Moulding shops that run small ABS parts on older presses still cut the gates off by hand and lay the parts in trays. The cut varies, fingers get nicked and one person is tied to the bench. They need an enclosed two-station workcell that cuts the gates and lays the parts in trays, which it takes from its own magazine and sets aside when full.

An operator brings the mouldings in pairs, still warm. Each pair must be held flat while the pair before it is processed, and is then loaded by hand. The cell stands in a dry hall; mains and air come from overhead.

Given interfaces:
- **Moulding:** 76 x 40 x 6 mm, with a gate 2.5 x 1 mm at the foot of each end.
- **Tray:** polystyrene, 336 x 148 mm, stacking at 12 mm. It has six pockets, in two columns 250 mm apart and three rows 47 mm apart, and a 22 mm hole whose centre lies 20 mm lengthwise and 25 mm crosswise from the tray's.
- **Supply:** 220 V single-phase lead with C19 connector; 28 mm air pipe at 0.6 MPa.

| Target | Value |
|---|---|
| Volume | 12 cells a year |
| Output | 500 mouldings an hour |
| Duty | two shifts, 250 days a year |
| Gate stub, nominal moulding | 0.3 mm at most |
| Empty trays per filling | 30 or more; full ones taken out at the same stop |
| Height at which parts and trays are handled | 0.8 to 1.7 m |
| Loading opening | ISO 13849-1 category 3, distances to ISO 13855 |
| Force of any clamp outside the guard | 100 N at most |
| Size, doors shut | 2.3 m wide, 1.3 m deep, 2.3 m high |
| Mass | 550 kg at most |
| Electrical power | 1.5 kW at most |
| Build cost | EUR 35,000 at most |

**Design reasoning**

### What the numbers ask for

500 mouldings an hour is one pair every 14.4 s, or about a million cuts a year for each blade. A gate has 2.5 mm² of section; at 50 MPa shear strength it takes 125 N to cut. A tray weighs 0.455 kg empty and 0.57 kg full, so the loads are small. The hard parts are safe loading every 14 s, a clean cut, and getting full trays out as fast as empty ones go in.

### Where things stand, and what moves

| Question | Choice | Alternative, and why it loses |
|---|---|---|
| Trays and stations | 750 mm deep tray cabinet beside a 1,050 mm deep station cabinet | One behind the other is 1.8 m deep; the limit is 1.3 m |
| Loading opening | Light curtain | An interlocked door must open and shut within every 14.4 s |
| Filling the tray | Tray travels in X, two heads travel in Y | A gantry would carry the 4.2 kg cross module and its motor over 1,200 mm |
| Full trays | Air cylinder pushes them up past pawls | A second screw lift needs a fourth servo and drive |
| Tray shuttle, three places | Rodless cylinder with brake | Again a fourth servo |

The last two follow from the cost aim.

The heads stand 300 mm apart and the pocket columns 250 mm. The tray therefore shifts 50 mm between the two placings, and no head needs an X axis. Three cycles fill a tray.

Warm mouldings wait in two open fixtures on the guard's roof, at 1,378 mm. Two jaws press each one onto its seat; whether it stays flat as it cools must be tried before release. The cutting nests are below, at 902 mm, so both lie within reach.

### Cutting without a ragged stub

Each moulding sits in an acetal nest on a hardened die plate 76.2 mm long. A blade passes each end with 0.05 mm clearance. With the moulding pushed fully to one end, the longest stub is 0.2 + 0.05 = 0.25 mm. The nest has 0.1 mm of play a side on its dowels; if it shifts until the die touches one blade, the stub at the other is 0.2 + 0.1 = 0.3 mm.

The bevel on a blade's outer face pushes it in towards the die during the cut, and a plain blade could land on the die's top. This one has a horn on each side of its edge, reaching 10 mm ahead. The horns bear on the die before the edge meets the gate. Their 1 mm root radii guard against quench cracks and leave 6 mm of edge for a 2.5 mm gate. The tool holder floats, and is tightened with the blade on a shim against the die.

The nest rises 20 mm to meet the lowered head, which holds the part down. Cut gates fall through slots in the fixture and the deck, down 35° chutes into a bin.

### Forces on the main axes

Air forces are at 0.5 MPa, where the pressure switch raises an alarm. Each servo axis and the shuttle moves up to about 5 kg, besides the lift's trays; 5 m/s² is assumed for the horizontal ones.

| Axis | Needs | Has |
|---|---|---|
| Stack lift | (15 + 5) kg x 9.81 = 196 N | 2π x 1.27 N·m x 0.9 / 5 mm = 1,436 N |
| Transfer | 25 N plus friction and rotor inertia | 1.27 x 5 x 0.9 / 15.9 mm = 359 N |
| Cross slide | 25 N plus friction, rotor and screw inertia | 2π x 0.64 x 0.85 / 10 mm = 342 N |
| Shuttle | 25 N plus friction | 314 mm² x 0.5 = 157 N |
| Stacker | 36 full trays 201 N, rods and pusher 26 N, plus pawl friction | 804 mm² x 0.5 = 402 N |
| Blade | 125 N | 302 mm² x 0.5 = 151 N |
| Nest | two stalled blades and full head thrust, 503 N | 1,257 mm² x 0.5 = 628 N |

The servos have ample force, and one type of 400 W drive serves all three. The transfer gearbox is rated at 16 N·m and sees 6.4 N·m at the motor's rated torque. The drive's peak current would give 6.4 x 8.5 / 2.8 = 19 N·m, so its torque limit must be set to keep within the rating. The lift's ball screw can be driven backwards by the load, so its motor has a brake. The tray load hangs 225 mm out from the lift's guides. That puts 147 N x 225 / (2 x 90) = 184 N on each of four 20 mm blocks, which is little for that size.

### Thirty trays in, thirty trays out

With the lift at its lowest working place, its platform is at 529.5 mm. The top tray is picked at 930 mm, so (930 - 529.5) / 12 gives 33 trays. An off-centre rod passes through the tray's hole, so no tray goes in turned round.

Filled in one go, the first trays would go down to 530 mm, 270 mm too low, since an open door stops the lift. The controller therefore halts the lift for filling only where the next tray goes in at 0.8 m or higher; the stack sensor tells it where the top is. The rods end at 1,020 mm, so the first lot is (1,020 - 800) / 12 = 18 trays. The doors are then shut to lower the lift, and the other 15 reach from 800 to 980 mm.

On its way back, the full tray stops under the stacker. The pusher rises through a window in the carrier and lifts the tray past two pawls, which fall back under it by their own weight. The stack holds 36 trays: the magazine's 33, the one on the carrier and two spare. Its top is at 1,467 mm, behind a door of its own.

The full stack hangs 185 mm in front of the transfer beam's axis and twists the beam with 201 N x 0.185 m = 37 N·m. Two of the beam's three columns therefore stand either side of the stacker's middle. A separate shelf takes four sample or incomplete trays.

### Hands in the opening

ISO 13855 asks for 2,000 mm/s x 0.08 s = 160 mm with a 14 mm curtain. The nearest driven point, on the heads, stays about 170 mm behind the beams.

One stuck valve must not leave a blade driven. The curtain therefore centres the 5/3 valves and also vents their manifold through a safety exhaust valve. That valve has two spools in series, each monitored. The main dump valve stays out of this circuit, or the whole cell would need a soft start at every loading. Check valves keep the heads' vacuum during a stop, so each vacuum ejector also has a blow-off line to release the part.

The roof fixtures have no guard, so they run at 0.2 MPa: 60 N down and 80 N up.

### Materials and processes for twelve a year

No piece justifies tooling. Nearly all shapes are kept to what a saw, laser, press brake, lathe or mill gives directly.

| Pieces | Material | Process |
|---|---|---|
| Frames, 45 x 45 x 3 tube | S235 | sawn, welded, drilled, powder coated |
| Panels, control bay | DC01, 1.5 mm | laser, folded |
| Doors except the control door, glazing | acrylic, 5 mm | laser |
| Guard frame, transfer beam | 6063 profile | sawn, drilled, tapped |
| Deck, 12 mm | 6061 | routed, tapped, anodised |
| Fixture bases, uprights, carriages | 6061 | milled; dowel holes reamed |
| Blades, die plates | O1 | laser, hardened, ground |
| Nests | acetal | milled |
| Station top plates | phenolic laminate | milled dry |
| Magazine rods, pawls | C45 | sawn and tapped; milled; blackened |
| Belt cover | PA12 | nylon powder printing |

Welded tube saves the connectors of a profile frame. Its 3 mm walls would give an M6 thread only three turns, so rivet nuts go in after coating. A steel deck would weigh 53 kg more and use up most of the mass margin. Guides, cylinders, motors, valves and controls are bought.

### Lines, assembly and service

One valve manifold stands on the deck and one on the tall frame, each near its cylinders and linked to the controller by a bus cable. Lines to the heads run as a flat band of eleven in a rolling loop. Mains and air come down to a C20 inlet, which takes the C19 connector, and a 28 mm press tee at the top.

The two frames are welded, coated and joined by four M8 bolts. Next come air unit, front panel, deck, control backplate, lift, stacker cylinder, transfer, shuttle and stack frame. Stations, cross slide, guard, doors and supplies follow. Lift, transfer, shuttle and fixtures are built on the bench. The scrap bin comes out through a lift-off front panel. The air hose across the control door must be uncoupled before the door opens. From a plain coupler its loose end could whip at 0.6 MPa, so the couplers on the air pipe vent the hose before letting go.

### Check against the brief

| Target | Verdict |
|---|---|
| 12 a year | Met: no dedicated tooling |
| 500 an hour | To be tested; estimate 12.7 s a pair, or 567 an hour between fillings. 33 trays last 99 pairs, so each filling may take 99 x (14.4 - 12.7) = 168 s; a longer one needs a shorter cycle |
| Two-shift duty | To be tested, blade life above all |
| Stub 0.3 mm | To be tested: 0.25 mm with the nest centred, 0.3 mm at worst, which leaves no margin; the nest's 8.2 mm dowel holes must fit their 8 mm pins more closely |
| 30 trays, one stop | Met: 33 in, in two lots, and 36 out |
| Handling height | Met: empty trays go in at 800 mm or higher, in two lots; mouldings and full trays are handled at 902 to 1,508 mm |
| Category 3, ISO 13855 | Architecture met. The distance allows a stop of 170 / 2,000 = 0.085 s, of which curtain, relay and exhaust valve take 0.052 s; that the axes stop in the rest isn't shown. The 0.08 s stop and the performance level to be tested; a slower stop means moving heads and nests back |
| Open clamps 100 N | Met: 80 N at most for each jaw |
| Size | Met: 2,049 x 1,156 x 2,086 mm over feet, pulls, buttons and mains inlet |
| Mass 550 kg | Estimate 480 kg, to be weighed |
| 1.5 kW | To be tested; motors and 24 V supply are rated at 1.24 kW before losses |
| EUR 35,000 | Not costed; air axes, one drive type and untooled pieces serve it, but the parts list must be priced before release |

Weak spots, still open:
- The blades stall below 125 / 302 = 0.41 MPa even without friction, hence the alarm at 0.5 MPa. There 151 - 125 = 26 N is left for friction in cylinder, bevel and horns, which has yet to be measured; if it takes more, the blades' 16 mm cylinders need a larger bore, and so do the nests' 40 mm ones, which must hold against them.
- Full trays must be lifted over the stack's rods, a few at a time, to come out.
- The die plate has no lengthwise play in its nest and needs fitting by hand.
- The heads lift each part out between lowered blades, with 0.15 mm a side. The stubs fill that gap and rub; if they pull parts off the cups, the blades need relief above their edges.
- Edges of deck, roof and frame must be broken by hand.

design.py (build123d, millimetres) builds the pieces and their assembly, and ends with product, the parts list, where each made piece names the folder of its shop programs. Its other words: bodies: what moves as one, the first standing still; joins: how the copies of a body hold; joints: a tree, each at 0 in the pose drawn; stops: copies that meet at the end of a range; couples: gears, screws, belts and cables; cables: drawn only; order: each copy with the way it comes from, and how far; show: about six seconds of the product at work; bends: pressed aside as the other moves; carries: the load of its use; yearly: how many are made in a year; spec: the ratings, loads, sizes and flows of such a product; drives: what moves each axis; tools: tool points with their payload. Part 1 of 6:

FILE: design.py
"""Enclosed two-station workcell: it cuts the gates off small mouldings and lays them in trays from a rod magazine."""

import math
from collections import defaultdict, namedtuple
from contextlib import contextmanager

from build123d import *


RIGHT, LEFT, BACK, FRONT, UP, DOWN = (1, 0, 0), (-1, 0, 0), (0, 1, 0), (0, -1, 0), (0, 0, 1), (0, 0, -1)
CUT = Mode.SUBTRACT


def grid(xs, ys, z=0):
    return [(x, y, z) for x in xs for y in ys]


def both(size):
    return (-size, size)


def level(points, z):
    return [(p[0], p[1], z) for p in points]


def spaced(count, pitch):
    return [(k - (count - 1) / 2) * pitch for k in range(count)]


# ---------------------------------------------------------------- sizes

# Metric screws: ISO 261 pitch, ISO 273 clearance, ISO 4762 head and key, and its counterbore
PITCH = {4: 0.7, 5: 0.8, 6: 1, 8: 1.25, 10: 1, 16: 2, 20: 1.5}
FINE = (10, 20)  # shock absorbers and cable gland
CLEAR = {4: 4.5, 5: 5.5, 6: 6.6, 8: 9}
HEAD = {4: 7, 5: 8.5, 6: 10, 8: 13}
KEY = {4: 3, 5: 4, 6: 5, 8: 6}
COUNTERBORE = {4: 8, 5: 10, 6: 11, 8: 14}
WASHER_T = {5: 1, 6: 1.6, 8: 1.6}  # ISO 7089
RIVET_HOLE, RIVET_HEAD, RIVET_NECK = {4: 6, 5: 7, 6: 9}, 0.5, 4.5  # small-head rivet nuts; the thread starts below the neck
CLINCH_HOLE = 5.4  # self-clinching nut M4

# Stock
TUBE, TUBE_WALL, TUBE_R = 45, 3, 4
HALF = TUBE / 2
SHEET, BEND_R, FLANGE, PANEL_GAP = 1.52, 2, 20, 1
PLATE = 9.53
GLASS = 5

# Tall cabinet: x and z of the left and lower faces of its tubes
TALL_X, WING_X, MULLION_X, DOOR_POST_X = -990, -1155, -510, -90
TALL_D, TALL_H = 750, 1900
BASE_Z, DOOR_SILL_Z, SILL_Z, MID_Z, SHUTTLE_RAIL_Z, TRANSOM_Z = 105, 225, 380, 1090, 1355, 1525
STACKER_SILL_Z = 985
TOP_Z = TALL_H - TUBE
WINDOW_W = MULLION_X - TALL_X - TUBE
BAY_X = MULLION_X + TUBE
BAY_W, BAY_D, BAY_H = -TUBE - BAY_X, 225, 1560  # control bay
BAY_Z = 1060
ROOF_SCREWS = grid(both(-TALL_X / 2 - HALF), (-290, 0, 290), SHEET)
FOOT_PLATE, FOOT_PLATE_T, FOOT_PAD = 45, 16, 80

# Low cabinet and guard
LOW_X, LOW_Y, LOW_W, LOW_D = 20, -350, 820, 1050
LOW_MID = (LOW_X + LOW_W / 2, LOW_Y + LOW_D / 2)
DECK_Z, DECK_T = 760, 12
LOW_RAIL_Z = DECK_Z - DECK_T - TUBE
LOW_PANEL_H = LOW_RAIL_Z - BASE_Z - TUBE
DECK_SCREWS = grid(both(LOW_W / 2 - HALF), (-440, -230, 100, 440), DECK_T)
DECK_GROMMET = (180, 330)
HATCH_W, HATCH_H, HATCH_PINS = LOW_W - 2 * TUBE - 5, LOW_PANEL_H - 6.5, both(250)
HATCH_LOCK, HATCH_PULL = 230, 180
HATCH_D, HATCH_STOP_T, HATCH_MAGNET = FLANGE + 5, 5, 22
FRAME_BOLTS = grid((320, 540), (LOW_RAIL_Z + HALF,)) + grid((110, 600), (BASE_Z + HALF,))  # y and z
STATION_BUTTONS = grid((-270, -220, -120), (660,))  # start, reset and emergency stop on the right wall: y and z
CURTAIN_H, CURTAIN_SHIFT = 320, 10
GUARD_Z, PROFILE = 1335, 20
GUARD_X = (LOW_X + GLASS + PROFILE / 2, LOW_X + LOW_W - PROFILE / 2)
GUARD_Y = (LOW_Y + PROFILE / 2, LOW_Y + LOW_D - GLASS - PROFILE / 2)
GUARD_H, GUARD_RAIL_Z = GUARD_Z - DECK_Z, GUARD_Z - PROFILE / 2
GUARD_W, GUARD_D = GUARD_X[1] - GUARD_X[0] - PROFILE, GUARD_Y[1] - GUARD_Y[0] - PROFILE
SLOT_6 = ((3.1, 0), (3.1, 1.8), (5.5, 1.8), (5.5, 3.4), (2.8, 6.1))  # half width and depth of the 6 mm T-slot
SLOT_8 = ((4.1, 0), (4.1, 4.3), (10, 4.3), (10, 7), (4.7, 12.3))  # and of the 8 mm T-slot
GUARD_ROOF_SCREWS = grid([x - LOW_MID[0] for x in GUARD_X], (-470, 0, 470), GLASS)
GUARD_BACK_SCREWS = grid(both((GUARD_W + PROFILE) / 2), (90, 480), GLASS)
GUARD_SIDE_SCREWS = grid([LOW_MID[1] - y for y in GUARD_Y], (120, 450), GLASS)

# Glazed doors: size, heights of the hinges and the pull above the lower edge, and places of pull and catches from the pin
Door = namedtuple("Door", "width height hinges pull_x pull_z catch_x")
DOOR_GAP, HINGE_HOLE, HINGE_PITCH, PULL_PITCH = 2, 11, 22, 80
UPPER_DOOR = Door(WINDOW_W - 2 * DOOR_GAP, TOP_Z - MID_Z - TUBE - 2 * DOOR_GAP, (67, 649), 407, 354, 335)
LOWER_DOOR = Door(WINDOW_W - 2 * DOOR_GAP, MID_Z - SILL_Z - TUBE - 2 * DOOR_GAP, (92, 569), 407, 331, 335)
GUARD_DOOR = Door(GUARD_W / 2 - 3, 263, (54, 192), 361, 77, 345)
SIDE_DOOR = Door(GUARD_D / 2 - 3, GUARD_H - PROFILE - 2 * DOOR_GAP, (30, 420), 476, 275, 440)
STACKER_DOOR = Door(BAY_W - 2 * DOOR_GAP, TRANSOM_Z - STACKER_SILL_Z - TUBE - 2 * DOOR_GAP, (67, 424), 392, 245, 320)
PIVOT, JOURNAL, PIVOT_WASHERS = (20, 10), 6, 3  # pivots of the plain door, from its edge and its face
PLAIN_GAP = PIVOT_WASHERS * WASHER_T[5]  # the washers shim the door to its opening
PLAIN_W, PLAIN_H = DOOR_POST_X - BAY_X - 6, TOP_Z - DOOR_SILL_Z - TUBE - 2 * PLAIN_GAP - 0.4
PLAIN_MID = (BAY_X + 3 + PLAIN_W / 2, 0, DOOR_SILL_Z + TUBE + PLAIN_GAP + PLAIN_H / 2)
STOP_AT, BAR_PULL_AT, TEE_AT = (-284, 0, 1410), (-134, 0, 1622), (-278, -22, 328)
DOOR_LOCK_AT, ARMATURE_T, ARMATURE_OUT = (DOOR_POST_X, 33, 1100), 5, 25

# Left glazing, with touch panel and buttons: y and z
GLAZING_Y, GLAZING_Z = (10, TALL_D - 10), (SILL_Z + TUBE + 1, TALL_H - 10)
GLAZING_SCREWS = grid((HALF, TALL_D - HALF), (470, 900, 1360, 1820))
TOUCH_AT, TOUCH_SCREWS = (170, 1265), grid(both(105), both(60))
BUTTONS_AT = grid((110, 160, 210), (1160,))
REAR_GLAZING_SCREWS = grid(both((WINDOW_W + TUBE) / 2), both(290), GLASS)
RIGHT_GLAZING_Z = 1300
RIGHT_GLAZING_SCREWS = [p for p in GLAZING_SCREWS if p[1] > RIGHT_GLAZING_Z]

# Air drop and power trunking
PIPE_D, PIPE_WALL, PIPE_AT = 28, 1.5, (-68, -45)
PIPE_JOINTS, PIPE_CLIPS, SOCKET = (290, 644, 1435, 1525, 2030), (600, 1200, 1572), 14  # the lowest tee stands on its clip
TRUNK, TRUNK_WALL, TRUNK_X, TRUNK_Z = 32, 2, -34, (330, 2060)
TRUNK_SCREWS, MAINS_AT = (420, 1150, 1835), (-30, 1780)
TRUNK_EARTH_AT = (TRUNK_X - 7, 0, 2005)
HOOK_Z, AIR_UNIT_AT = 1727, (-278, -45, 192)

# Magazine and trays
MAGAZINE = (-765, 175)
PART_L, PART_W, PART_H, PART_R = 76, 40, 6, 4  # the ABS moulding, with an edge gate 2.5 x 1 at the foot of each end
TRAY_L, TRAY_W, TRAY_H, TRAY_Z = 336, 148, 12, 918
TRAY_POCKETS, TRAY_FLOOR = grid(both(125), (-47, 0, 47)), 4
POCKET_PLAY, TRAY_PLAY, LEAD_IN = 1, 0.25, 1.5  # each side: moulding in the tray, tray in its rests; chamfer on pockets
CUP_SQUEEZE = 3  # every suction cup is pressed in so far at the end of its stroke
ROD_D, ROD_L, ROD_CHAMFER, KEY_ROD = 18, 534, 2, (20, 25, 0)
RODS = [*grid((-141, -50, 50, 141), both(84)), (-178, KEY_ROD[1], 0), KEY_ROD]
LEG_H, MAGAZINE_T, ROD_SOCKET = 55, 20, 14
MAGAZINE_LEGS = grid(both(135), both(45), MAGAZINE_T)

# Profile guides, sizes 20 and 15: rail width and height, block width, length and height, its holes, their thread and its depth
Guide = namedtuple("Guide", "rail_w rail_h width length height holes m thread")
GUIDE_20 = Guide(20, 17.5, 44, 78, 30, grid(both(18), both(16)), 5, 6)
GUIDE_15 = Guide(15, 15, 34, 61, 28, grid(both(13), both(13)), 4, 5)
CARRIAGE_SUNK, SLED_SUNK, SADDLE_SUNK = 7, 5, 16  # counterbores: the screws end 1 short of the threads in HGH20 and HGH15 blocks
RAIL_PITCH, RAIL_GRIP, BLOCKS, BUFFER = 60, 9, both(45), 10
OVERTRAVEL = 10  # from the last working place to the buffer; the limit switch trips between them
OVERRUN = 2 * BLOCKS[1] + GUIDE_20.length + 2 * BUFFER
SERVO, SERVO_PILOT, SERVO_SHAFT = 60, 50, 14  # 60 mm servo flange, four holes on a 70 mm circle
GEAR_PILOT, PILOT_PLAY = 40, 0.1
SERVO_HOLES = grid(both(24.75), both(24.75))
PULLEY_TEETH, BELT_PITCH, PULLEY_R, BELT_T = 20, 5, 15.35, 1.7  # HTD 5M
GROOVE_W, GROOVE_D, BELT_SQUEEZE = 3.175, 2.2, 0.2  # takes an HTD 5M tooth, 3.05 x 2.1

# Stack lift, measured up from the foot of its backplate
LIFT_STROKE, LIFT_LEAD, LIFT_Z = 500, 5, 300
LIFT_W, LIFT_L, LIFT_T = 200, 835, 15
LIFT_RAILS, LIFT_HOME, SPINDLE_H = both(60), 135, 25
LIFT_FLAG = (-91, 60)
LIFT_SWITCHES = grid(LIFT_FLAG[:1], (168, 208, 674))  # lower limit, home, upper limit
FLOAT_Y, CIRCLIP_Y, FIXED_Y, COUPLING_Y = 20, 21, 757.5, 813
LIFT_SCREWS = grid(both(91), (SILL_Z + HALF - LIFT_Z, MID_Z + HALF - LIFT_Z))
CARRIAGE, CARRIAGE_T, CHANNEL_D = 170, 27, 15
NUT_HOLES, NUT_SCREWS = grid(both(20), both(12)), grid(both(13.4), both(13.4)) + grid(both(19), (0,))  # DIN 69051 flange
PLATFORM_SCREWS = [(x, CARRIAGE / 2, z) for x, z in ((-60, 13.5), (-12, 21), (12, 21), (60, 13.5))]

# Tray shuttle and pick slide
SHUTTLE_STROKE, PICK_STROKE = 400, 150
LINE_Y = MAGAZINE[1] + SHUTTLE_STROKE / 2
SHUTTLE_L, SHUTTLE_W, SHUTTLE_T = 650, 120, 12
SHUTTLE_RAIL, RODLESS_Y, RODLESS_H = -38, 37, 38
SHUTTLE_SCREWS = grid((-220, -90, 90, 220), (0,))
SADDLE_L, SADDLE_T, HANGER_T = 80, 42, 12
HANGER_SCREWS = grid(both(30), both(12))
PICK_L, PICK_DROP, TRAY_CUP_H = 187, 242 + CUP_SQUEEZE, 30
PICK_SCREWS, ARM_SCREWS = grid(both(15.5), (22, 162)), grid(both(9), both(35))
PICK_X = MULLION_X - SHUTTLE_T - GUIDE_15.height - SADDLE_T - HANGER_T - 18
CUPS = grid(both(55), both(42))

# Transfer
TRANSFER_STROKE, TRANSFER_AT, GEAR_RATIO = 1220, -330, 5
BEAM, BEAM_L, BEAM_AT = 80, 1448, (-130, 520, 945)
BEAM_SLOTS = both(20)
CARRIER_SHIFT = BEAM_AT[0] - MAGAZINE[0] + OVERTRAVEL - TRANSFER_STROKE / 2
PULLEY_OUT, PULLEY_UP = 50, 25
END_ANGLE = (90, 80, 10)
GEAR_HOLES = grid(both(18.4), both(18.4))
SLED_L, SLED_Y, SLED_T = 160, (-50, 28), 12
CLAMP_TEETH, CLAMP_SCREWS, CARRIER_SCREWS = 14, both(18), (-45, 0, 45)
TENSIONER, TENSIONER_W, JACK_GAP = (75, 50, 8), 30, 10
TRANSFER_SWITCHES, LEAD_HOLE = grid((-597, -530, 625), BEAM_SLOTS[1:]), 6  # left limit, home, right limit
LEAD_HOLES = [(SLOT_8[-1][1] - BEAM / 2, z, x + 30) for x, z, _ in TRANSFER_SWITCHES]
JAW_H = PULLEY_UP + PULLEY_R - SLED_Y[1]

# Stacker for full trays, over the transfer line behind the control bay
STACKER_X, STACKER_STROKE, STACKER_TRAYS = -245, 175, 36
STACKER_BEARER_Y = LINE_Y + 55
STACKER_W, STACKER_T, STACKER_L, STACKER_PLATE = 112, 48, STACKER_STROKE + 37, (10, 22)  # guided cylinder, 32 bore
PUSHER_L, PUSHER_W, PUSHER_GAP = 250, 110, 5  # the gap lies round it in the carrier's window, and over it at rest
PAWL_W, PAWL_H, PAWL_TIP, PAWL_HEEL, PAWL_PLAY = 36, 16, 2, 4, 0.25
PAWL_OUT, PAWL_LAP = 30, 5  # from the tray's end out to the pin, and in to the tip
PAWL_ASIDE = 26  # degrees at which a tray passes the tip
FORK_W, FORK_H, FORK_X, FORK_FLOOR = 60, 20, (-12, 22), 3

# Stations and fixtures
CENTRE_X, STATION_Y, STATION_PITCH = 410, -95, 300
UPPER_X, UPPER_Y = (202, 471), -130
STATION_X, STATION_D, STATION_T = (-114, STATION_PITCH / 2), 290, 20
RISER_W, RISER_H, RISERS, RISER_SCREWS = 26, 48, (-101, 137), both(125)
STATION_BAR = 24
STATION_SCREWS = grid((-66, 88), both((STATION_D - STATION_BAR) / 2), STATION_T)
BROWN_X, BROWN_D, BROWN_T = (-120, STATION_PITCH / 2), 320, 20
FIXTURE_W, FIXTURE_D, FIXTURE_T = 170, 120, 25
FIXTURE_SCREWS, DOWELS, DOWEL = grid(both(54), both(41)), grid((0,), both(35)), 8
DOWEL_SEAT, DOWEL_SLIP = 7.97, 8.2
SMALL_DOWEL, SMALL_SEAT, SMALL_SLIP = 4, 3.98, 4.02
SMALL_EASED = 4.2  # the second dowel of a pair only clocks the piece
SCRAP_SLOTS, SCRAP_SLOT = grid(both(44), (0,)), (14, 44, 5)
DECK_SLOT = (26, 64)
UPRIGHT_W, UPRIGHT_H, UPRIGHT_T, UPRIGHT_X = 34, 155, 10, 56
UPRIGHT_COLUMNS, UPRIGHT_ROWS = both(9), (10, 40, 90, 140)
CHEEK, CHEEK_X = (44, 100, 6), 83
NEST_W, NEST_D, NEST_H, POCKET_D, NEST_SEAT = 88, 100, 33, 4, 20
DIE_L, DIE_T, DIE_BORE, DIE_SCREWS = PART_L + 0.2, 6.2, 17, grid(both(21), (0,))
POCKET_W, POCKET_R, DIE_Z = PART_W + 0.4, 3, NEST_H - POCKET_D - DIE_T
NOTCH_W, NOTCH_X, NOTCH_R = 22, 32, 7  # for gate and blade
SIGHT_W, SIGHT_Z = 14, DIE_Z + DIE_T  # the part sensor looks through the rear rim
TOOL_STROKE, HEAD_STROKE, EJECT_STROKE = 50, 75, 20
TWIN_T, TWIN_W, TWIN_DEAD, TWIN_PLATE = 21, 56, 55, 9  # twin-rod cylinder, 16 bore; its body is stroke + TWIN_DEAD long
TWIN_SCREWS, TWIN_TAPS = grid(both(23), both(30)), grid((0,), both(20))
TOOL_X, TOOL_Z = CHEEK_X - CHEEK[2] - TWIN_T / 2, UPRIGHT_ROWS[2]
BLADE_T, BLADE_W, BLADE_GAP, BLADE_BEVEL = 4.6, 40, 0.05, 25
TONGUE_W, EDGE_W, HORN_L, HORN_LEAD, HORN_ANGLE, HORN_ROOT_R = 20, 10, 10, 3, 20, 1
HORN_RISE = HORN_LEAD * math.tan(math.radians(HORN_ANGLE))
HEAD_SINK = 0.3  # screw heads lie so far under the faces of blade and die
HOLDER, HOLDER_L, BLADE_DROP, BLADE_SCREWS = (30, 60, 5), 52, 47, both(12)
HOLDER_X, HOLDER_FLOAT = DIE_L / 2 + BLADE_GAP + BLADE_T, 0.75
HOLDER_Z = TOOL_Z + (TOOL_STROKE + TWIN_DEAD) / 2 + TWIN_PLATE + HOLDER[2]
BLADE_L, BLADE_TOP = 57, 12  # below and above its screws
UPPER_NEST_H, CHANNEL_H = 16, 3
JAW_W, JAW_T, JAW_FOOT, JAW_RESERVE = 36, 1.9, 20, 2  # it meets the moulding before its stroke ends
JAW_Z = FIXTURE_T + UPPER_NEST_H - CHANNEL_H + PART_H - JAW_RESERVE
JAW_L = HOLDER_Z - BLADE_DROP + BLADE_TOP - JAW_Z
EJECTOR_H, EJECTOR_ROD, EJECTOR_SCREWS = 46, 53, [(-20, -20, 0), (20, 20, 0)]
STEM_L = STATION_T + RISER_H + BROWN_T + FIXTURE_T - EJECTOR_ROD
GUIDE_X, GUIDE_H, GUIDE_SCREWS, NOZZLE_Y, NOZZLE_POST = 108, 25, both(35), 60, 103
SPOUT_L, JET_X = 58, 28  # the jet meets the die so far beyond its middle
STAND, STAND_W, STAND_Y = (40, 80, 6), 40, 150
STAND_SCREWS, EYE_H = [(30, STAND[2], z) for z in both(12)], FIXTURE_T + NEST_H + 1
STACK_EYE_H = 72
CHUTE_L, CHUTE_W, CHUTE_H, CHUTE_SLOPE, CHUTE_SCREWS = 240, 100, 60, 35, ((12, 48), (30, 50))
BRIDGE_W, BRIDGE_T, BRIDGE_SCREWS = 120, 15, both(30)

# Cross slide and heads
CROSS_RANGE, CROSS_LEAD = (-20, 530), 10  # the front buffer keeps the heads 170 behind the light curtain
POST_W, POST_T, SHOE_T, POST_SCREWS = 50, 20, 12, both(17)
SHOE_SCREWS = grid(both(40), both(12), SHOE_T)
POST_Y = (-297, BEAM_AT[1] + BEAM + POST_T / 2)
COLUMN_X = (-400, -170)  # one on each side of the stacker's middle
MODULE_W, MODULE_H, MODULE_Z, MODULE_AXIS = 64, 50, 1050, 27
MODULE_Y = (POST_Y[0] - POST_T / 2, POST_Y[1] + POST_T / 2)
POST_H = MODULE_Z - DECK_Z - SHOE_T
COLUMN_HOLES = grid(both(12), [BEAM_AT[2] + z - DECK_Z - SHOE_T for z in BEAM_SLOTS], POST_T / 2)
HEAD_PLATE_T, HEAD_Z, HEAD_CUP_H = 20, 1106, 12  # the plate sets the crossbar back, clear of the raised tools
CROSSBAR_L, CROSSBAR_W, CROSSBAR_T, CROSSBAR_Z = 430, 60, 20, 1040
CROSSBAR_Y = STATION_Y + TWIN_T / 2 + HEAD_PLATE_T + CROSSBAR_W / 2
SLIDER_L, SLIDER_HOLES = 80, grid(both(23), both(18))
HEAD_BLOCK, HEAD_SEAT, HEAD_SCREWS, HEAD_BLOCK_SCREWS = (140, 30, 25), 45, both(15), both(14)
FOLD, FOLD_T = 70, 10  # from the screw to the folded motor
FOLD_SLACK, FOLD_TAKE_UP = 6, 2  # the motor slides in to take the belt, and out to tension it
FOLD_SCREWS, COVER_SCREWS = grid(both(24), both(15)), grid(both(32), (30,))
TIE_MOUNTS = grid((0,), (90, 440))

# Control backplate
BACKPLATE_W, BACKPLATE_H, BACKPLATE_T, BACKPLATE_X = 350, 1400, 2.28, -275
BACKPLATE_SCREWS, STUD_H = grid(both(100), both(682)), 15
DUCT_W, DUCT_H, DUCT_X, DUCT_ROWS, DUCT_SLOT = 40, 60, 155, (640, 420, 200, -20, -380, -640), 20
DIN_ROWS, DIN_H = (530, 310, 90, -510), 7.5  # EN 60715 rail, 35 x 7.5
BAY_PORTS = {LEFT: (1230, 1290, 1050), RIGHT: (910, 960, MAINS_AT[1])}
ISOLATOR_AT, ISOLATOR_SCREWS = (-TUBE, 95, 1690), grid((0,), both(27))
BAY_PORT_Y, GROMMET = 120, 32
FAN_SCREWS = grid(both(52.5), both(52.5))

# Welded frames: each tube's direction, length, and the corner (least x, y, z) of each copy
FACES = (0, TALL_D - TUBE)
TIE = TALL_D - 2 * TUBE
LOW_XS, LOW_YS = (LOW_X, LOW_X + LOW_W - TUBE), (LOW_Y, LOW_Y + LOW_D - TUBE)
TALL_TUBES = {
    "Base rail": (RIGHT, -WING_X - 2 * TUBE, grid((WING_X + TUBE,), FACES, BASE_Z)),
    "Front right post": (UP, TALL_H - BASE_Z, [(-TUBE, FACES[0], BASE_Z)]),
    "Rear right post": (UP, TALL_H - BASE_Z, [(-TUBE, FACES[1], BASE_Z)]),
    "Front mullion": (UP, TOP_Z - BASE_Z - TUBE, [(MULLION_X, FACES[0], BASE_Z + TUBE)]),
    "Rear mullion": (UP, TOP_Z - BASE_Z - TUBE, [(MULLION_X, FACES[1], BASE_Z + TUBE)]),
    "Wing post": (UP, SILL_Z + TUBE - BASE_Z, grid((WING_X,), FACES, BASE_Z)),
    "Front sill": (RIGHT, MULLION_X - WING_X, [(WING_X, FACES[0], SILL_Z)]),
    "Rear sill": (RIGHT, MULLION_X - WING_X, [(WING_X, FACES[1], SILL_Z)]),
    "Front left post": (UP, TALL_H - SILL_Z - TUBE, [(TALL_X, FACES[0], SILL_Z + TUBE)]),
    "Rear left post": (UP, TALL_H - SILL_Z - TUBE, [(TALL_X, FACES[1], SILL_Z + TUBE)]),
    "Front mid rail": (RIGHT, WINDOW_W, [(TALL_X + TUBE, FACES[0], MID_Z)]),
    "Rear mid rail": (RIGHT, WINDOW_W, [(TALL_X + TUBE, FACES[1], MID_Z)]),
    "Front top rail": (RIGHT, -TALL_X - 2 * TUBE, [(TALL_X + TUBE, FACES[0], TOP_Z)]),
    "Rear top rail": (RIGHT, -TALL_X - 2 * TUBE, [(TALL_X + TUBE, FACES[1], TOP_Z)]),
    "Door sill": (RIGHT, BAY_W, [(BAY_X, FACES[0], DOOR_SILL_Z)]),
    "Door post": (UP, TOP_Z - DOOR_SILL_Z - TUBE, [(DOOR_POST_X, FACES[0], DOOR_SILL_Z + TUBE)]),
    "Transom": (RIGHT, BAY_W, [(BAY_X, FACES[1], TRANSOM_Z)]),
    "Stacker sill": (RIGHT, BAY_W, [(BAY_X, FACES[1], STACKER_SILL_Z)]),
    "Tie": (BACK, TIE, [*grid((TALL_X, MULLION_X), (TUBE,), BASE_Z), (TALL_X, TUBE, SILL_Z),
                        (TALL_X, TUBE, MID_Z), (MULLION_X, TUBE, LOW_RAIL_Z)]),
    "Roof tie": (BACK, TIE, grid((TALL_X, -TUBE), (TUBE,), TOP_Z)),
    "Lower lift tie": (BACK, TIE, [(MULLION_X, TUBE, SILL_Z)]),
    "Upper lift tie": (BACK, TIE, [(MULLION_X, TUBE, MID_Z)]),
    "Shuttle tie": (BACK, TIE, [(MULLION_X, TUBE, SHUTTLE_RAIL_Z)]),
    "Joining tie": (BACK, TIE, [(-TUBE, TUBE, LOW_RAIL_Z)]),
    "Base joining tie": (BACK, TIE, [(-TUBE, TUBE, BASE_Z)]),
    "Magazine bearer": (BACK, TIE, [(MAGAZINE[0] + x - HALF, TUBE, SILL_Z) for x, _, _ in MAGAZINE_LEGS[::2]]),
    "Column bearer": (RIGHT, BAY_W, [(BAY_X, POST_Y[1] - HALF, LOW_RAIL_Z)]),
    "Stacker bearer": (RIGHT, BAY_W, [(BAY_X, STACKER_BEARER_Y - HALF, LOW_RAIL_Z)]),
}
LOW_TUBES = {
    "Low post": (UP, LOW_RAIL_Z + TUBE - BASE_Z, grid(LOW_XS, LOW_YS, BASE_Z)),
    "Hatch sill": (RIGHT, LOW_W - 2 * TUBE, [(LOW_X + TUBE, LOW_Y, BASE_Z)]),
    "Low rail": (RIGHT, LOW_W - 2 * TUBE, [(LOW_X + TUBE, LOW_YS[1], BASE_Z), *grid((LOW_X + TUBE,), LOW_YS, LOW_RAIL_Z)]),
    "Low joining tie": (BACK, LOW_D - 2 * TUBE, [(LOW_XS[0], LOW_Y + TUBE, BASE_Z)]),
    "Low tie": (BACK, LOW_D - 2 * TUBE, [(LOW_XS[1], LOW_Y + TUBE, BASE_Z)]),
    "Left deck tie": (BACK, LOW_D - 2 * TUBE, [(LOW_XS[0], LOW_Y + TUBE, LOW_RAIL_Z)]),
    "Right deck tie": (BACK, LOW_D - 2 * TUBE, [(LOW_XS[1], LOW_Y + TUBE, LOW_RAIL_Z)]),
    "Deck bearer": (RIGHT, LOW_W - 2 * TUBE, [(LOW_X + TUBE, STATION_Y + CHUTE_W / 2, LOW_RAIL_Z)]),
}
TUBES = TALL_TUBES | LOW_TUBES

# The openings that fixed panels close: width, and z of the lower and upper edge
FLOOR_Z = BASE_Z + TUBE
OPENINGS = {
    "Plinth panel": (MULLION_X - WING_X - TUBE, FLOOR_Z, SILL_Z),
    "Plinth side": (TALL_D - 2 * FLANGE, FLOOR_Z, SILL_Z),
    "Air panel": (BAY_W, FLOOR_Z, DOOR_SILL_Z),
    "Rear panel": (BAY_W, FLOOR_Z, STACKER_SILL_Z),
    "Rear top panel": (BAY_W, TRANSOM_Z + TUBE, TOP_Z),
    "Inner panel": (TIE, FLOOR_Z, LOW_RAIL_Z),
    "Low side panel": (LOW_D - 2 * TUBE, FLOOR_Z, LOW_RAIL_Z),
    "Button panel": (LOW_D - 2 * TUBE, FLOOR_Z, LOW_RAIL_Z),
    "Low rear panel": (LOW_W - 2 * TUBE, FLOOR_Z, LOW_RAIL_Z),
}

# Materials and finishes
ALU, EXTRUDED, STEEL, DC01 = "aluminium 6061-T6", "aluminium 6063-T6", "mild steel S235", "steel DC01"
STAINLESS, ACETAL, PHENOLIC = "stainless steel 304", "acetal (POM)", "phenolic laminate"
IVORY, BLUE_GLASS, BROWN = "#d9dbcf paint", "#3c50a8 clear", "#8f4f32 plastic"
DARK_ANODISED, PALE_ANODISED = "#2a2c30 anodised aluminium", "#e2e2d6 anodised aluminium"
BLACK, WHITE, GREY, RED = "black plastic", "white plastic", "#9a9c9c plastic", "#d0382a plastic"


# ---------------------------------------------------------------- features, used inside BuildPart

def on(point, out=UP, across=None):
    """A place at point, with its z along out and its x along across."""
    across = across or (BACK if abs(Vector(out).X) > 0.9 else RIGHT)
    return Location(Plane(Vector(point), x_dir=across, z_dir=out))


def spot(place, point):
    return (place * Pos(Vector(point))).position


def way(place, direction):
    return spot(place, direction) - place.position


def span(size):
    """A size is (from, to), or a width about the origin."""
    return size if isinstance(size, tuple) else both(size / 2)


def block(x, y, z, mode=Mode.ADD):
    (x0, x1), (y0, y1), (z0, z1) = span(x), span(y), span(z)
    with Locations((x0, y0, z0)):
        Box(x1 - x0, y1 - y0, z1 - z0, align=Align.MIN, mode=mode)


def slab(x, y, z, radius, mode=Mode.ADD, at=((0, 0),)):
    """A block with round upright corners, at each of the places."""
    (x0, x1), (y0, y1), (z0, z1) = span(x), span(y), span(z)
    with BuildSketch(Plane.XY.offset(z0)) as outline:
        with Locations([(p[0] + (x0 + x1) / 2, p[1] + (y0 + y1) / 2) for p in at]):
            RectangleRounded(x1 - x0, y1 - y0, radius)
    extrude(outline.sketch, z1 - z0, mode=mode)


def boss(d, start, end, at=((0, 0, 0),), out=UP, mode=Mode.ADD):
    with Locations([on(p, out) * Pos(0, 0, (start + end) / 2) for p in at]):
        Cylinder(d / 2, end - start, mode=mode)


def taper(d0, d1, start, end, at=((0, 0, 0),), out=UP, mode=Mode.ADD):
    with Locations([on(p, out) * Pos(0, 0, (start + end) / 2) for p in at]):
        Cone(d0 / 2, d1 / 2, end - start, mode=mode)


def hexagon(flats, start, end, at=(0, 0, 0), out=UP, mode=Mode.ADD):
    with BuildSketch(Plane(on(at, out)).offset(start)) as outline:
        RegularPolygon(flats / 2, 6, major_radius=False)
    extrude(outline.sketch, end - start, mode=mode)


def lathed(*profile):
    """The (radius, z) profile, revolved about z."""
    with BuildSketch(Plane.XZ) as section:
        Polygon(*profile, align=None)
    revolve(section.sketch, Axis.Z)


def holes(d, at, depth, out=UP):
    """Holes that enter at these points of a face which looks toward out."""
    boss(d, -depth, 0, at, out, CUT)


def counterbores(m, at, depth, sunk=None, out=UP):
    holes(CLEAR[m], at, depth, out)
    holes(COUNTERBORE[m], at, sunk or m + 0.5, out)


def washer_seats(m, at, depth, sunk):
    """Counterbores in plastics take a washer; sunk is the depth of its upper face."""
    holes(CLEAR[m], at, depth)
    holes(2 * m + 1, at, sunk + WASHER_T[m])


def countersinks(m, at, depth, out=UP, sunk=0):
    holes(CLEAR[m], at, depth, out)
    taper(m, 2.24 * m + 2 * sunk, -0.62 * m - sunk, 0, at, out, CUT)


def blind_taps(m, at, depth, out=UP, floor=None):
    """Threads of this depth, drilled three pitches deeper."""
    core, floor = round(m - PITCH[m], 1), floor or depth + 3 * PITCH[m]
    holes(m, at, depth, out)
    holes(core, at, floor, out)
    taper(0, core, -floor - 0.3 * core, -floor, at, out, CUT)


def mounting_holes(name, depth):
    """The holes for all that is screwed to this piece, or passes through it."""
    for (d, out, sink), at in MOUNTS[name].items():
        holes(d, sorted(at), depth, out)
        if sink:
            taper(d, d + 2 * sink, -sink, 0, sorted(at), out, CUT)


def folded(x, y, height, sides, t=SHEET):
    """Sheet on z = 0, x by y outside, with a flange folded up on each of the sides; corners between flanges are relieved."""
    bend = BEND_R + t
    size = {RIGHT: x / 2, LEFT: x / 2, BACK: y / 2, FRONT: y / 2}
    flat = {side: size[side] - (bend + 1) * (side in sides) for side in size}
    block((-flat[LEFT], flat[RIGHT]), (-flat[FRONT], flat[BACK]), (0, t))
    for side in sides:
        along, against = (side[1], -side[0], 0), (-side[1], side[0], 0)
        edge = size[side]
        with BuildSketch(Plane(on((0, 0, 0), along, side)).offset(-flat[against])) as section:
            Polygon((flat[side], 0), (edge, 0), (edge, height), (edge - t, height), (edge - t, t), (flat[side], t), align=None)
            fillet(section.vertices().sort_by_distance((edge, 0))[0], bend)
            fillet(section.vertices().sort_by_distance((edge - t, t))[0], BEND_R)
        extrude(section.sketch, flat[along] + flat[against])


def angle_bar(size, length):
    """Stock angle along z, with its corner on the axis."""
    w, h, wall = size
    with BuildSketch(Plane.XY.offset(span(length)[0])) as section:
        Polygon((0, 0), (w, 0), (w, wall), (wall, wall), (wall, h), (0, h), align=None)
    extrude(section.sketch, span(length)[1] - span(length)[0])


def four_times(side):
    return [(x * c - y * s, x * s + y * c) for c, s in ((1, 0), (0, 1), (-1, 0), (0, -1)) for x, y in side]


def slotted_outline(size, slot, places):
    """The corners of a square profile with T-slots at these places on each side."""
    half, corner = size / 2, size / 20
    side = [(corner - half, -half)]
    for u in places:
        side += [(u - w, deep - half) for w, deep in slot] + [(u + w, deep - half) for w, deep in reversed(slot)]
    side.append((half - corner, -half))
    return four_times(side)


# ---------------------------------------------------------------- list of pieces

PIECES = {}
MOUNTS = defaultdict(lambda: defaultdict(set))


def piece_name(function):
    return function.__name__.removeprefix("make_").replace("_", " ").capitalize()


def made(material, finish="aluminium", **more):
    def enter(function):
        folder = function.__name__.removeprefix("make_")
        PIECES[piece_name(function)] = {"folder": folder, "material": material, "finish": finish, **more}
        return function
    return enter


def bought(name, finish, **more):
    def enter(function):
        PIECES[piece_name(function)] = {"bought": name, "finish": finish, **more}
        return function
    return enter


def threads(m, at, depth, out=UP, male=False, pitch=None):
    """Threads of a piece, from these points inward."""
    return [{"male": male, "d": m, "pitch": pitch or PITCH[m], "from": list(p), "to": list(Vector(p) - Vector(out) * depth)} for p in at]


ORIGIN = [(0, 0, 0)]


# ---------------------------------------------------------------- standard parts

def make_cap_screw(m, length):
    with BuildPart() as part:
        lathed((0, -length), (0.38 * m, -length), (m / 2, 0.12 * m - length), (m / 2, 0), (HEAD[m] / 2, 0),
               (HEAD[m] / 2, 0.9 * m), (0.45 * HEAD[m], m), (0, m))
        hexagon(KEY[m], 0.45 * m, m, mode=CUT)
    return part.part


def make_button_screw(m, length):
    with BuildPart() as part:
        lathed((0, -length), (0.38 * m, -length), (m / 2, 0.12 * m - length), (m / 2, 0), (0.95 * m, 0),
               (0.86 * m, 0.22 * m), (0.42 * m, 0.55 * m), (0, 0.55 * m))
        hexagon(0.62 * m, 0.2 * m, m, mode=CUT)
    return part.part


def make_flange_screw(m, length):
    with BuildPart() as part:
        lathed((0, -length), (0.38 * m, -length), (m / 2, 0.12 * m - length), (m / 2, 0), (1.18 * m, 0), (1.18 * m, 0.2 * m),
               (0.86 * m, 0.22 * m), (0.42 * m, 0.55 * m), (0, 0.55 * m))  # ISO 7380-2
        hexagon(0.62 * m, 0.2 * m, m, mode=CUT)
    return part.part


def make_sunk_screw(m, length):
    with BuildPart() as part:
        lathed((0, -length), (0.4 * m, -length), (m / 2, 0.1 * m - length), (m / 2, -0.62 * m), (1.12 * m, 0), (0, 0))
        hexagon(0.62 * m, -0.44 * m, 0, mode=CUT)
    return part.part


def make_set_screw(m, length):
    with BuildPart() as part:
        lathed((0, -length), (0.38 * m, -length), (m / 2, 0.12 * m - length), (m / 2, 0), (0, 0))
        hexagon(m / 2, -m / 2, 0, mode=CUT)
    return part.part


def make_nut(m):
    flats, height = {5: (8, 4.7), 8: (13, 6.8), 10: (16, 5), 16: (24, 8)}[m]
    with BuildPart() as part:
        hexagon(flats, 0, height)
        boss(m, 0, height, mode=CUT)
    return part.part


def make_washer(m):
    with BuildPart() as part:
        boss(2 * m, 0, WASHER_T[m])
        boss(m + (0.3 if m < 6 else 0.4), 0, WASHER_T[m], mode=CUT)
    return part.part


@bought("flanged lock nut M4 with nylon ring", "zinc steel", material=STEEL, threads=threads(4, level(ORIGIN, 5.5), 5.5))
def make_flange_nut():
    with BuildPart() as part:
        boss(10, 0, 1)
        hexagon(7, 1, 4)
        boss(6.6, 4, 5.5)
        boss(4, 0, 5.5, mode=CUT)
    return part.part


def rivet_nut(m):
    """As set in a tube's wall: the small head lies flush, and the neck bulges behind the wall."""
    r, end = RIVET_HOLE[m] / 2, -RIVET_NECK - m - 1
    with BuildPart() as part:
        lathed((r + RIVET_HEAD, 0), (r, -RIVET_HEAD), (r, -TUBE_WALL), (r + 1.2, -TUBE_WALL), (r + 1.2, -RIVET_NECK), (r, -RIVET_NECK),
               (r, end), (m / 2, end), (m / 2, -RIVET_NECK), (r - 0.6, -RIVET_NECK), (r - 0.6, 0))
    return part.part


def rivet_thread(m):
    return {"material": "steel C10C", "set": True, "threads": threads(m, level(ORIGIN, -RIVET_NECK), m + 1)}


@bought("blind rivet nut M4, small head, knurled", "zinc steel", **rivet_thread(4))
def make_small_rivet_nut():
    return rivet_nut(4)


@bought("blind rivet nut M5, small head, knurled", "zinc steel", **rivet_thread(5))
def make_medium_rivet_nut():
    return rivet_nut(5)


@bought("blind rivet nut M6, small head, knurled", "zinc steel", **rivet_thread(6))
def make_large_rivet_nut():
    return rivet_nut(6)


@bought("CLINCH M4", "zinc steel")
def make_clinch_nut():
    with BuildPart() as part:
        lathed((2, -0.9), (CLINCH_HOLE / 2, -0.9), (CLINCH_HOLE / 2, 0), (3.95, 0), (3.95, 2), (2, 2))
    return part.part


def make_dowel(d, length):
    with BuildPart() as part:
        boss(d, 0, length)
        chamfer(part.edges().filter_by(GeomType.CIRCLE), d / 10)
    return part.part


def hammer_nut(m, slot, reach, height):
    """It drops into the slot and turns a quarter under the lips; z = 0 is the profile's face."""
    lip, neck = slot[1][1], 2 * slot[0][0] - 0.4
    with BuildPart() as part:
        lathed((m / 2, -0.8), (neck / 2, -0.8), (neck / 2, -lip), (reach, -lip), (reach, -lip - height / 2),
               (reach - height / 2, -lip - height), (m / 2, -lip - height))
        block(2 * reach + 1, neck, 40, Mode.INTERSECT)
    return part.part


@bought("hammer nut M4, slot 6", "zinc steel", material=STEEL, threads=threads(4, [(0, 0, -0.8)], 4))
def make_guard_slot_nut():
    return hammer_nut(4, SLOT_6, 5, 3)


@bought("hammer nut M6, slot 8", "zinc steel", material=STEEL, threads=threads(6, [(0, 0, -0.8)], 9))
def make_beam_slot_nut():
    return hammer_nut(6, SLOT_8, 8.5, 5.5)


@bought("hammer nut M4, slot 8", "zinc steel", material=STEEL, threads=threads(4, [(0, 0, -0.8)], 9))
def make_switch_slot_nut():
    return hammer_nut(4, SLOT_8, 8.5, 5.5)


def grommet(wall):
    bore, seat = GROMMET / 2 - 3, GROMMET / 2
    with BuildPart() as part:
        lathed((bore, 2), (seat + 3, 2), (seat + 3, 0), (seat, 0), (seat, -wall), (seat + 0.8, -wall), (seat - 1, -wall - 3), (bore, -wall - 3))
    return part.part


@bought("grommet 32 for 1.5 mm sheet", "black rubber", material="rubber")
def make_sheet_grommet():
    return grommet(SHEET)


@bought("grommet 32 for 5 mm sheet", "black rubber", material="rubber")
def make_roof_grommet():
    return grommet(GLASS)


@bought("grommet 32 for 12 mm plate", "black rubber", material="rubber")
def make_deck_grommet():
    return grommet(DECK_T)


@bought("snap-in cable bush 6 x 55", BLACK, material="PA6")
def make_lead_bush():
    seat, length = LEAD_HOLE / 2, BEAM - 2 * SLOT_8[-1][1]
    with BuildPart() as part:
        lathed((2.3, 1), (4, 1), (4, 0), (seat, 0), (seat, -length), (seat + 0.4, -length), (2.7, -length - 2), (2.3, -length - 2))
    return part.part


@bought("self-adhesive cable holder 80 x 42", WHITE, material="PA6")
def make_cable_holder():
    with BuildPart() as part:
        block(84, 14, (0, 46))
        block(84, 25, (0, 2))
        block(80, 14, (2, 44), CUT)
        block(3, 14, (44, 46), CUT)
    return part.part


@bought("cable gland M20 x 1.5 with guide sleeve", BLACK, material="PA6", threads=threads(20, ORIGIN, 6, male=True))
def make_mains_gland():
    """The sleeve lines the holes in the post and in the trunking."""
    end = -TUBE - TRUNK_WALL - 0.5
    with BuildPart() as part:
        lathed((4.2, 24), (8, 24), (11, 20), (11, 0), (10, 0), (10, -6), (7.8, -6), (7.8, end), (4.2, end))
        hexagon(24, 0, 5)
        boss(13, end, 10, mode=CUT)
    return part.part


# ---------------------------------------------------------------- frames

def frame_tube(name, mitre=None):
    """Square tube along z; mitre names the end that is cut at 45 degrees for a wing's corner."""
    length = TUBES[name][1]
    with BuildPart() as part:
        with BuildSketch():
            RectangleRounded(TUBE, TUBE, TUBE_R)
            RectangleRounded(TUBE - 2 * TUBE_WALL, TUBE - 2 * TUBE_WALL, TUBE_R - TUBE_WALL, mode=CUT)
        extrude(amount=length)
        if mitre == "end":
            split(bisect_by=Plane((0, 0, length - HALF), z_dir=(1, 0, 1)), keep=Keep.BOTTOM)
        if mitre == "start":
            split(bisect_by=Plane((0, 0, HALF), z_dir=(1, 0, 1)), keep=Keep.TOP)
        mounting_holes(name, TUBE_WALL)
    return part.part


@made(STEEL, IVORY)
def make_base_rail():
    return frame_tube("Base rail")


@made(STEEL, IVORY, threads=threads(20, [(MAINS_AT[0] + HALF, HALF, MAINS_AT[1] - BASE_Z)], TUBE_WALL, BACK))
def make_front_right_post():
    return frame_tube("Front right post")


@made(STEEL, IVORY)
def make_rear_right_post():
    return frame_tube("Rear right post")


@made(STEEL, IVORY)
def make_front_mullion():
    return frame_tube("Front mullion")


@made(STEEL, IVORY)
def make_rear_mullion():
    return frame_tube("Rear mullion")


@made(STEEL, IVORY)
def make_wing_post():
    return frame_tube("Wing post", "end")


@made(STEEL, IVORY)
def make_front_sill():
    return frame_tube("Front sill", "start")


@made(STEEL, IVORY)
def make_rear_sill():
    return frame_tube("Rear sill", "start")


@made(STEEL, IVORY)
def make_front_left_post():
    return frame_tube("Front left post")


@made(STEEL, IVORY)
def make_rear_left_post():
    return frame_tube("Rear left post")


@made(STEEL, IVORY)
def make_front_mid_rail():
    return frame_tube("Front mid rail")


@made(STEEL, IVORY)
def make_rear_mid_rail():
    return frame_tube("Rear mid rail")


@made(STEEL, IVORY)
def make_front_top_rail():
    return frame_tube("Front top rail")


@made(STEEL, IVORY)
def make_rear_top_rail():
    return frame_tube("Rear top rail")


@made(STEEL, IVORY)
def make_door_sill():
    return frame_tube("Door sill")


@made(STEEL, IVORY)
def make_door_post():
    return frame_tube("Door post")


@made(STEEL, IVORY)
def make_transom():
    return frame_tube("Transom")


@made(STEEL, IVORY)
def make_tie():
    return frame_tube("Tie")


@made(STEEL, IVORY)
def make_roof_tie():
    return frame_tube("Roof tie")


@made(STEEL, IVORY)
def make_lower_lift_tie():
    return frame_tube("Lower lift tie")


@made(STEEL, IVORY)
def make_upper_lift_tie():
    return frame_tube("Upper lift tie")


@made(STEEL, IVORY)
def make_shuttle_tie():
    return frame_tube("Shuttle tie")


@made(STEEL, IVORY)
def make_joining_tie():
    return frame_tube("Joining tie")


@made(STEEL, IVORY)
def make_base_joining_tie():
    return frame_tube("Base joining tie")


@made(STEEL, IVORY)
def make_magazine_bearer():
    return frame_tube("Magazine bearer")


@made(STEEL, IVORY)
def make_column_bearer():
    return frame_tube("Column bearer")


@made(STEEL, IVORY)
def make_stacker_bearer():
    return frame_tube("Stacker bearer")

@made(STEEL, IVORY)
def make_stacker_sill():
    return frame_tube("Stacker sill")


@made(STEEL, IVORY)
def make_low_post():
    return frame_tube("Low post")


@made(STEEL, IVORY)
def make_hatch_sill():
    return frame_tube("Hatch sill")


@made(STEEL, IVORY)
def make_low_rail():
    return frame_tube("Low rail")


@made(STEEL, IVORY)
def make_low_tie():
    return frame_tube("Low tie")


@made(STEEL, IVORY)
def make_low_joining_tie():
    return frame_tube("Low joining tie")


@made(STEEL, IVORY)
def make_left_deck_tie():
    return frame_tube("Left deck tie")


@made(STEEL, IVORY)
def make_right_deck_tie():
    return frame_tube("Right deck tie")


@made(STEEL, IVORY)
def make_deck_bearer():
    return frame_tube("Deck bearer")


@made(STEEL, IVORY)
def make_foot_plate():
    with BuildPart() as part:
        block(FOOT_PLATE, FOOT_PLATE, (0, FOOT_PLATE_T))
        holes(16, level(ORIGIN, FOOT_PLATE_T), FOOT_PLATE_T)
    return part.part


@bought("levelling foot M16 x 120, pad 80", "zinc steel", material=STEEL, threads=threads(16, [(0, 0, 135)], 100, male=True))
def make_levelling_foot():
    with BuildPart() as part:
        lathed((0, 0), (FOOT_PAD / 2, 0), (FOOT_PAD / 2, 5), (30, 11), (14, 18), (8, 18), (8, 134), (7, 135), (0, 135))
        hexagon(19, 18, 30)
    return part.part


def spacer(d, bore, length):
    with BuildPart() as part:
        boss(d, 0, length)
        chamfer(part.edges().filter_by(GeomType.CIRCLE), 0.5)
        boss(bore, 0, length, mode=CUT)
    return part.part


@made(ALU)
def make_frame_spacer():
    return spacer(25, CLEAR[8], LOW_X)


SLEEVE_D = 16


@made(STEEL, "zinc steel")
def make_crush_sleeve():
    return spacer(SLEEVE_D, CLEAR[8], TUBE - TUBE_WALL)


def fixed_panel(name):
    """A shallow pan that is stitch-welded flush into its opening."""
    width, low, high = OPENINGS[name]
    with BuildPart() as part:
        folded(width - PANEL_GAP, high - low - PANEL_GAP, FLANGE, (LEFT, RIGHT, FRONT, BACK))
        mounting_holes(name, SHEET)
    return part.part


@made(DC01, IVORY)
def make_plinth_panel():
    return fixed_panel("Plinth panel")


@made(DC01, IVORY)
def make_plinth_side():
    return fixed_panel("Plinth side")


@made(DC01, IVORY)
def make_air_panel():
    return fixed_panel("Air panel")


@made(DC01, IVORY)
def make_rear_panel():
    return fixed_panel("Rear panel")


@made(DC01, IVORY)
def make_rear_top_panel():
    return fixed_panel("Rear top panel")


@made(DC01, IVORY)
def make_inner_panel():
    return fixed_panel("Inner panel")


@made(DC01, IVORY)
def make_low_side_panel():
    return fixed_panel("Low side panel")


@made(DC01, IVORY)
def make_button_panel():
    return fixed_panel("Button panel")


@made(DC01, IVORY)
def make_low_rear_panel():
    return fixed_panel("Low rear panel")


@made(DC01, IVORY)
def make_tall_floor():
    with BuildPart() as part:
        slab(-TALL_X - 60, TIE - 20, (0, SHEET), 3)
    return part.part


@made(DC01, IVORY)
def make_low_floor():
    with BuildPart() as part:
        slab(LOW_W - 60, LOW_D - 2 * TUBE - 20, (0, SHEET), 3)
        mounting_holes("Low floor", SHEET)
    return part.part


@made(DC01, IVORY)
def make_roof():
    with BuildPart() as part:
        slab(-TALL_X - 2, TALL_D - 2, (0, SHEET), 3)
        holes(6.6, ROOF_SCREWS, SHEET)
    return part.part


@made(ALU, "#a4aaa8 anodised aluminium")
def make_deck():
    stations = [CENTRE_X + x - LOW_MID[0] for x in both(STATION_PITCH / 2)]
    with BuildPart() as part:
        slab(LOW_W, LOW_D, (0, DECK_T), 2)
        slab(*DECK_SLOT, (0, DECK_T), 6, CUT, [(x + p[0], STATION_Y - LOW_MID[1]) for x in stations for p in SCRAP_SLOTS])
        countersinks(6, DECK_SCREWS, DECK_T)
        mounting_holes("Deck", DECK_T)
    return part.part


# ---------------------------------------------------------------- doors and glazing

def door_sheet(door):
    """x runs from the hinge pin, y up from the lower edge."""
    with BuildPart() as part:
        slab((DOOR_GAP / 2, DOOR_GAP / 2 + door.width), (0, door.height), GLASS, 2)
        holes(5, grid((HINGE_HOLE,), [z + dz for z in door.hinges for dz in both(HINGE_PITCH / 2)], GLASS / 2), GLASS)
        holes(5, grid((door.pull_x,), [door.pull_z + dz for dz in both(PULL_PITCH / 2)], GLASS / 2), GLASS)
    return part.part


@made("acrylic", BLUE_GLASS)
def make_upper_door():
    return door_sheet(UPPER_DOOR)


@made("acrylic", BLUE_GLASS)
def make_lower_door():
    return door_sheet(LOWER_DOOR)


@made("acrylic", BLUE_GLASS)
def make_guard_door():
    return door_sheet(GUARD_DOOR)


@made("acrylic", BLUE_GLASS)
def make_side_door():
    return door_sheet(SIDE_DOOR)


@made("acrylic", "#d9dbcf plastic")
def make_stacker_door():
    return door_sheet(STACKER_DOOR)


HINGE, LEAF = 40, 5
PIN = [(0, 0, LEAF)]


@bought("butterfly hinge 40 x 40", "black paint", material="zinc")
def make_frame_leaf():
    with BuildPart() as part:
        slab(HINGE, HINGE, (0, LEAF), 5)
        block((0, HINGE), HINGE, (0, LEAF), CUT)
        boss(2 * LEAF - 0.2, -HINGE / 2, HINGE / 2, PIN, BACK)
        block(2 * LEAF + 0.2, 14.4, (0, 2 * LEAF), CUT)
        boss(4, -HINGE / 2, HINGE / 2, PIN, BACK)
        countersinks(4, grid((-HINGE_HOLE,), both(HINGE_PITCH / 2), LEAF), LEAF)
    return part.part


@bought("butterfly hinge 40 x 40", "black paint", material="zinc")
def make_door_leaf():
    with BuildPart() as part:
        slab(HINGE, HINGE, (0, LEAF), 5)
        block((-HINGE, LEAF + 0.1), HINGE, (0, LEAF), CUT)
        block((0, LEAF + 1), 14, (0, LEAF))
        boss(2 * LEAF - 0.2, -7, 7, PIN, BACK)
        boss(4.1, -7, 7, PIN, BACK, CUT)
        countersinks(4, grid((HINGE_HOLE,), both(HINGE_PITCH / 2), LEAF), LEAF)
    return part.part


PULL_HOLES = grid((0,), both(PULL_PITCH / 2))


@bought("bow pull, 80 centres", "#e6e8e0 plastic", material="PA6-GF30", threads=threads(4, PULL_HOLES, 13, DOWN))
def make_door_pull():
    with BuildPart() as part:
        block(17, PULL_PITCH + 16, (0, 28))
        fillet(part.edges().filter_by(Axis.X).group_by(Axis.Z)[-1], 12)
        with BuildSketch(Plane.YZ):
            RectangleRounded(PULL_PITCH - 12, 42, 7)
        extrude(amount=10, both=True, mode=CUT)
        holes(4, PULL_HOLES, 13, DOWN)
    return part.part


CATCH_HOLES = grid(both(29), (4,), 5)


def catch_body():
    with BuildPart() as part:
        block(68, (0, 14), (0, 5))
        block(48, (0, 14), (0, 14))
        holes(CLEAR[4], CATCH_HOLES, 5)
    return part.part


@bought("magnetic door catch with two-channel safety reed switch, 24 V", "#3a3c44 plastic", grams=25)
def make_door_catch():
    return catch_body()


@bought("magnetic door catch, 30 N", "#3a3c44 plastic", grams=20)
def make_top_catch():
    return catch_body()


@bought("self-adhesive striker plate 48 x 12", "zinc steel", material=STEEL)
def make_striker():
    with BuildPart() as part:
        block(48, (-1, 0), (3, 15))
    return part.part


@made(DC01, IVORY)
def make_plain_door():
    with BuildPart() as part:
        folded(PLAIN_W, PLAIN_H, FLANGE, (LEFT, RIGHT, FRONT, BACK))
        for side in (FRONT, BACK):
            holes(5.1, [(PLAIN_W / 2 - PIVOT[0], side[1] * PLAIN_H / 2, PIVOT[1])], SHEET, side)
        mounting_holes("Plain door", SHEET)
    return part.part


@bought("screw-in pivot pin M6, journal 4.8 x 6", "blackened steel", material="alloy steel 42CrMo4", threads=threads(6, ORIGIN, 14, male=True))
def make_door_pivot():
    with BuildPart() as part:
        lathed((0, -14), (2.4, -14), (3, -13.4), (3, 0), (2.4, 0), (2.4, JOURNAL - 0.3), (2.1, JOURNAL), (0, JOURNAL))
        hexagon(3, -14, -11, mode=CUT)
        hexagon(2.5, JOURNAL - 2.5, JOURNAL, mode=CUT)
    return part.part


@bought("NYLON M5", WHITE)
def make_pivot_washer():
    return make_washer(5)


DOOR_LOCK_HOLES = grid((0,), both(40), 5)


@bought("electromagnetic door lock 24 V 3 W, 600 N", "zinc steel", grams=320)
def make_door_lock():
    """It holds the control bay shut for as long as the isolator is on."""
    with BuildPart() as part:
        slab(20, 94, (0, 5), 2)
        block(20, 60, (0, ARMATURE_OUT + 15))
        block((SHEET + ARMATURE_T - DOOR_LOCK_AT[1], 0), 60, (ARMATURE_OUT - 15, ARMATURE_OUT + 15))
        holes(CLEAR[4], DOOR_LOCK_HOLES, 5)
    return part.part


@made(STEEL, IVORY)
def make_lock_armature():
    with BuildPart() as part:
        block(30, 60, (0, ARMATURE_T))  # its face is left bare
    return part.part


BAR_PULL_HOLES = grid((0,), both(38))


@bought("slim pull, 76 centres", "#22262e plastic", material="PA6-GF30", threads=threads(4, BAR_PULL_HOLES, 10, DOWN))
def make_bar_pull():
    with BuildPart() as part:
        slab(10, 88, (0, 20), 4)
        block(10, 64, (0, 14), CUT)
        holes(4, BAR_PULL_HOLES, 10, DOWN)
    return part.part


@made(DC01, IVORY)
def make_hatch():
    """The low cabinet's lift-out front panel."""
    with BuildPart() as part:
        folded(HATCH_W, HATCH_H, HATCH_D, (LEFT, RIGHT, FRONT, BACK))
        holes(19.2, [(0, HATCH_LOCK, SHEET)], SHEET)
        slab(92.4, 28.4, (0, SHEET), 1, CUT, [(0, HATCH_PULL)])
        holes(7.6, grid(HATCH_PINS, (-HATCH_H / 2,), 14), SHEET, FRONT)
    return part.part


@made(STEEL, IVORY)
def make_hatch_stop():
    with BuildPart() as part:
        block(60, HATCH_STOP_T, (0, 30))
        holes(5, [(0, HATCH_STOP_T / 2, HATCH_MAGNET)], HATCH_STOP_T, BACK)
    return part.part


@bought("bar pot magnet 12 with M5 stud, 15 N", "zinc steel", material=STEEL, threads=threads(5, ORIGIN, 8, male=True))
def make_hatch_magnet():
    """Two of them keep the unlocked hatch upright."""
    with BuildPart() as part:
        boss(12, 0, HATCH_D - SHEET)
        boss(5, -8, 0)
    return part.part


@bought("snap-in flush pull 100 x 36", "#5c5c50 plastic", material="ABS")
def make_flush_pull():
    with BuildPart() as part:
        slab(100, 36, (0, 2), 2)
        slab(92, 28, (-16, 0), 1)
        block(30, 29.4, (-SHEET - 1.5, -SHEET))
        slab(89, 25, (-14.5, 0), 1, CUT)
        slab(78, (-11, 6), (0, 2), 2, CUT)
    return part.part


LOCK_GRIP = TUBE + 1


@bought("keyed cam lock M19, grip 46", "#55585a paint", material="zinc", threads=threads(19, ORIGIN, 20, male=True, pitch=1))
def make_lock_barrel():
    with BuildPart() as part:
        lathed((6.05, 5), (11, 5), (13.5, 2), (13.5, 0), (9.5, 0), (9.5, -20), (8.5, -20), (8.5, 0.2 - LOCK_GRIP), (6.05, 0.2 - LOCK_GRIP))
        holes(15.2, level(ORIGIN, 5), 2)
    return part.part
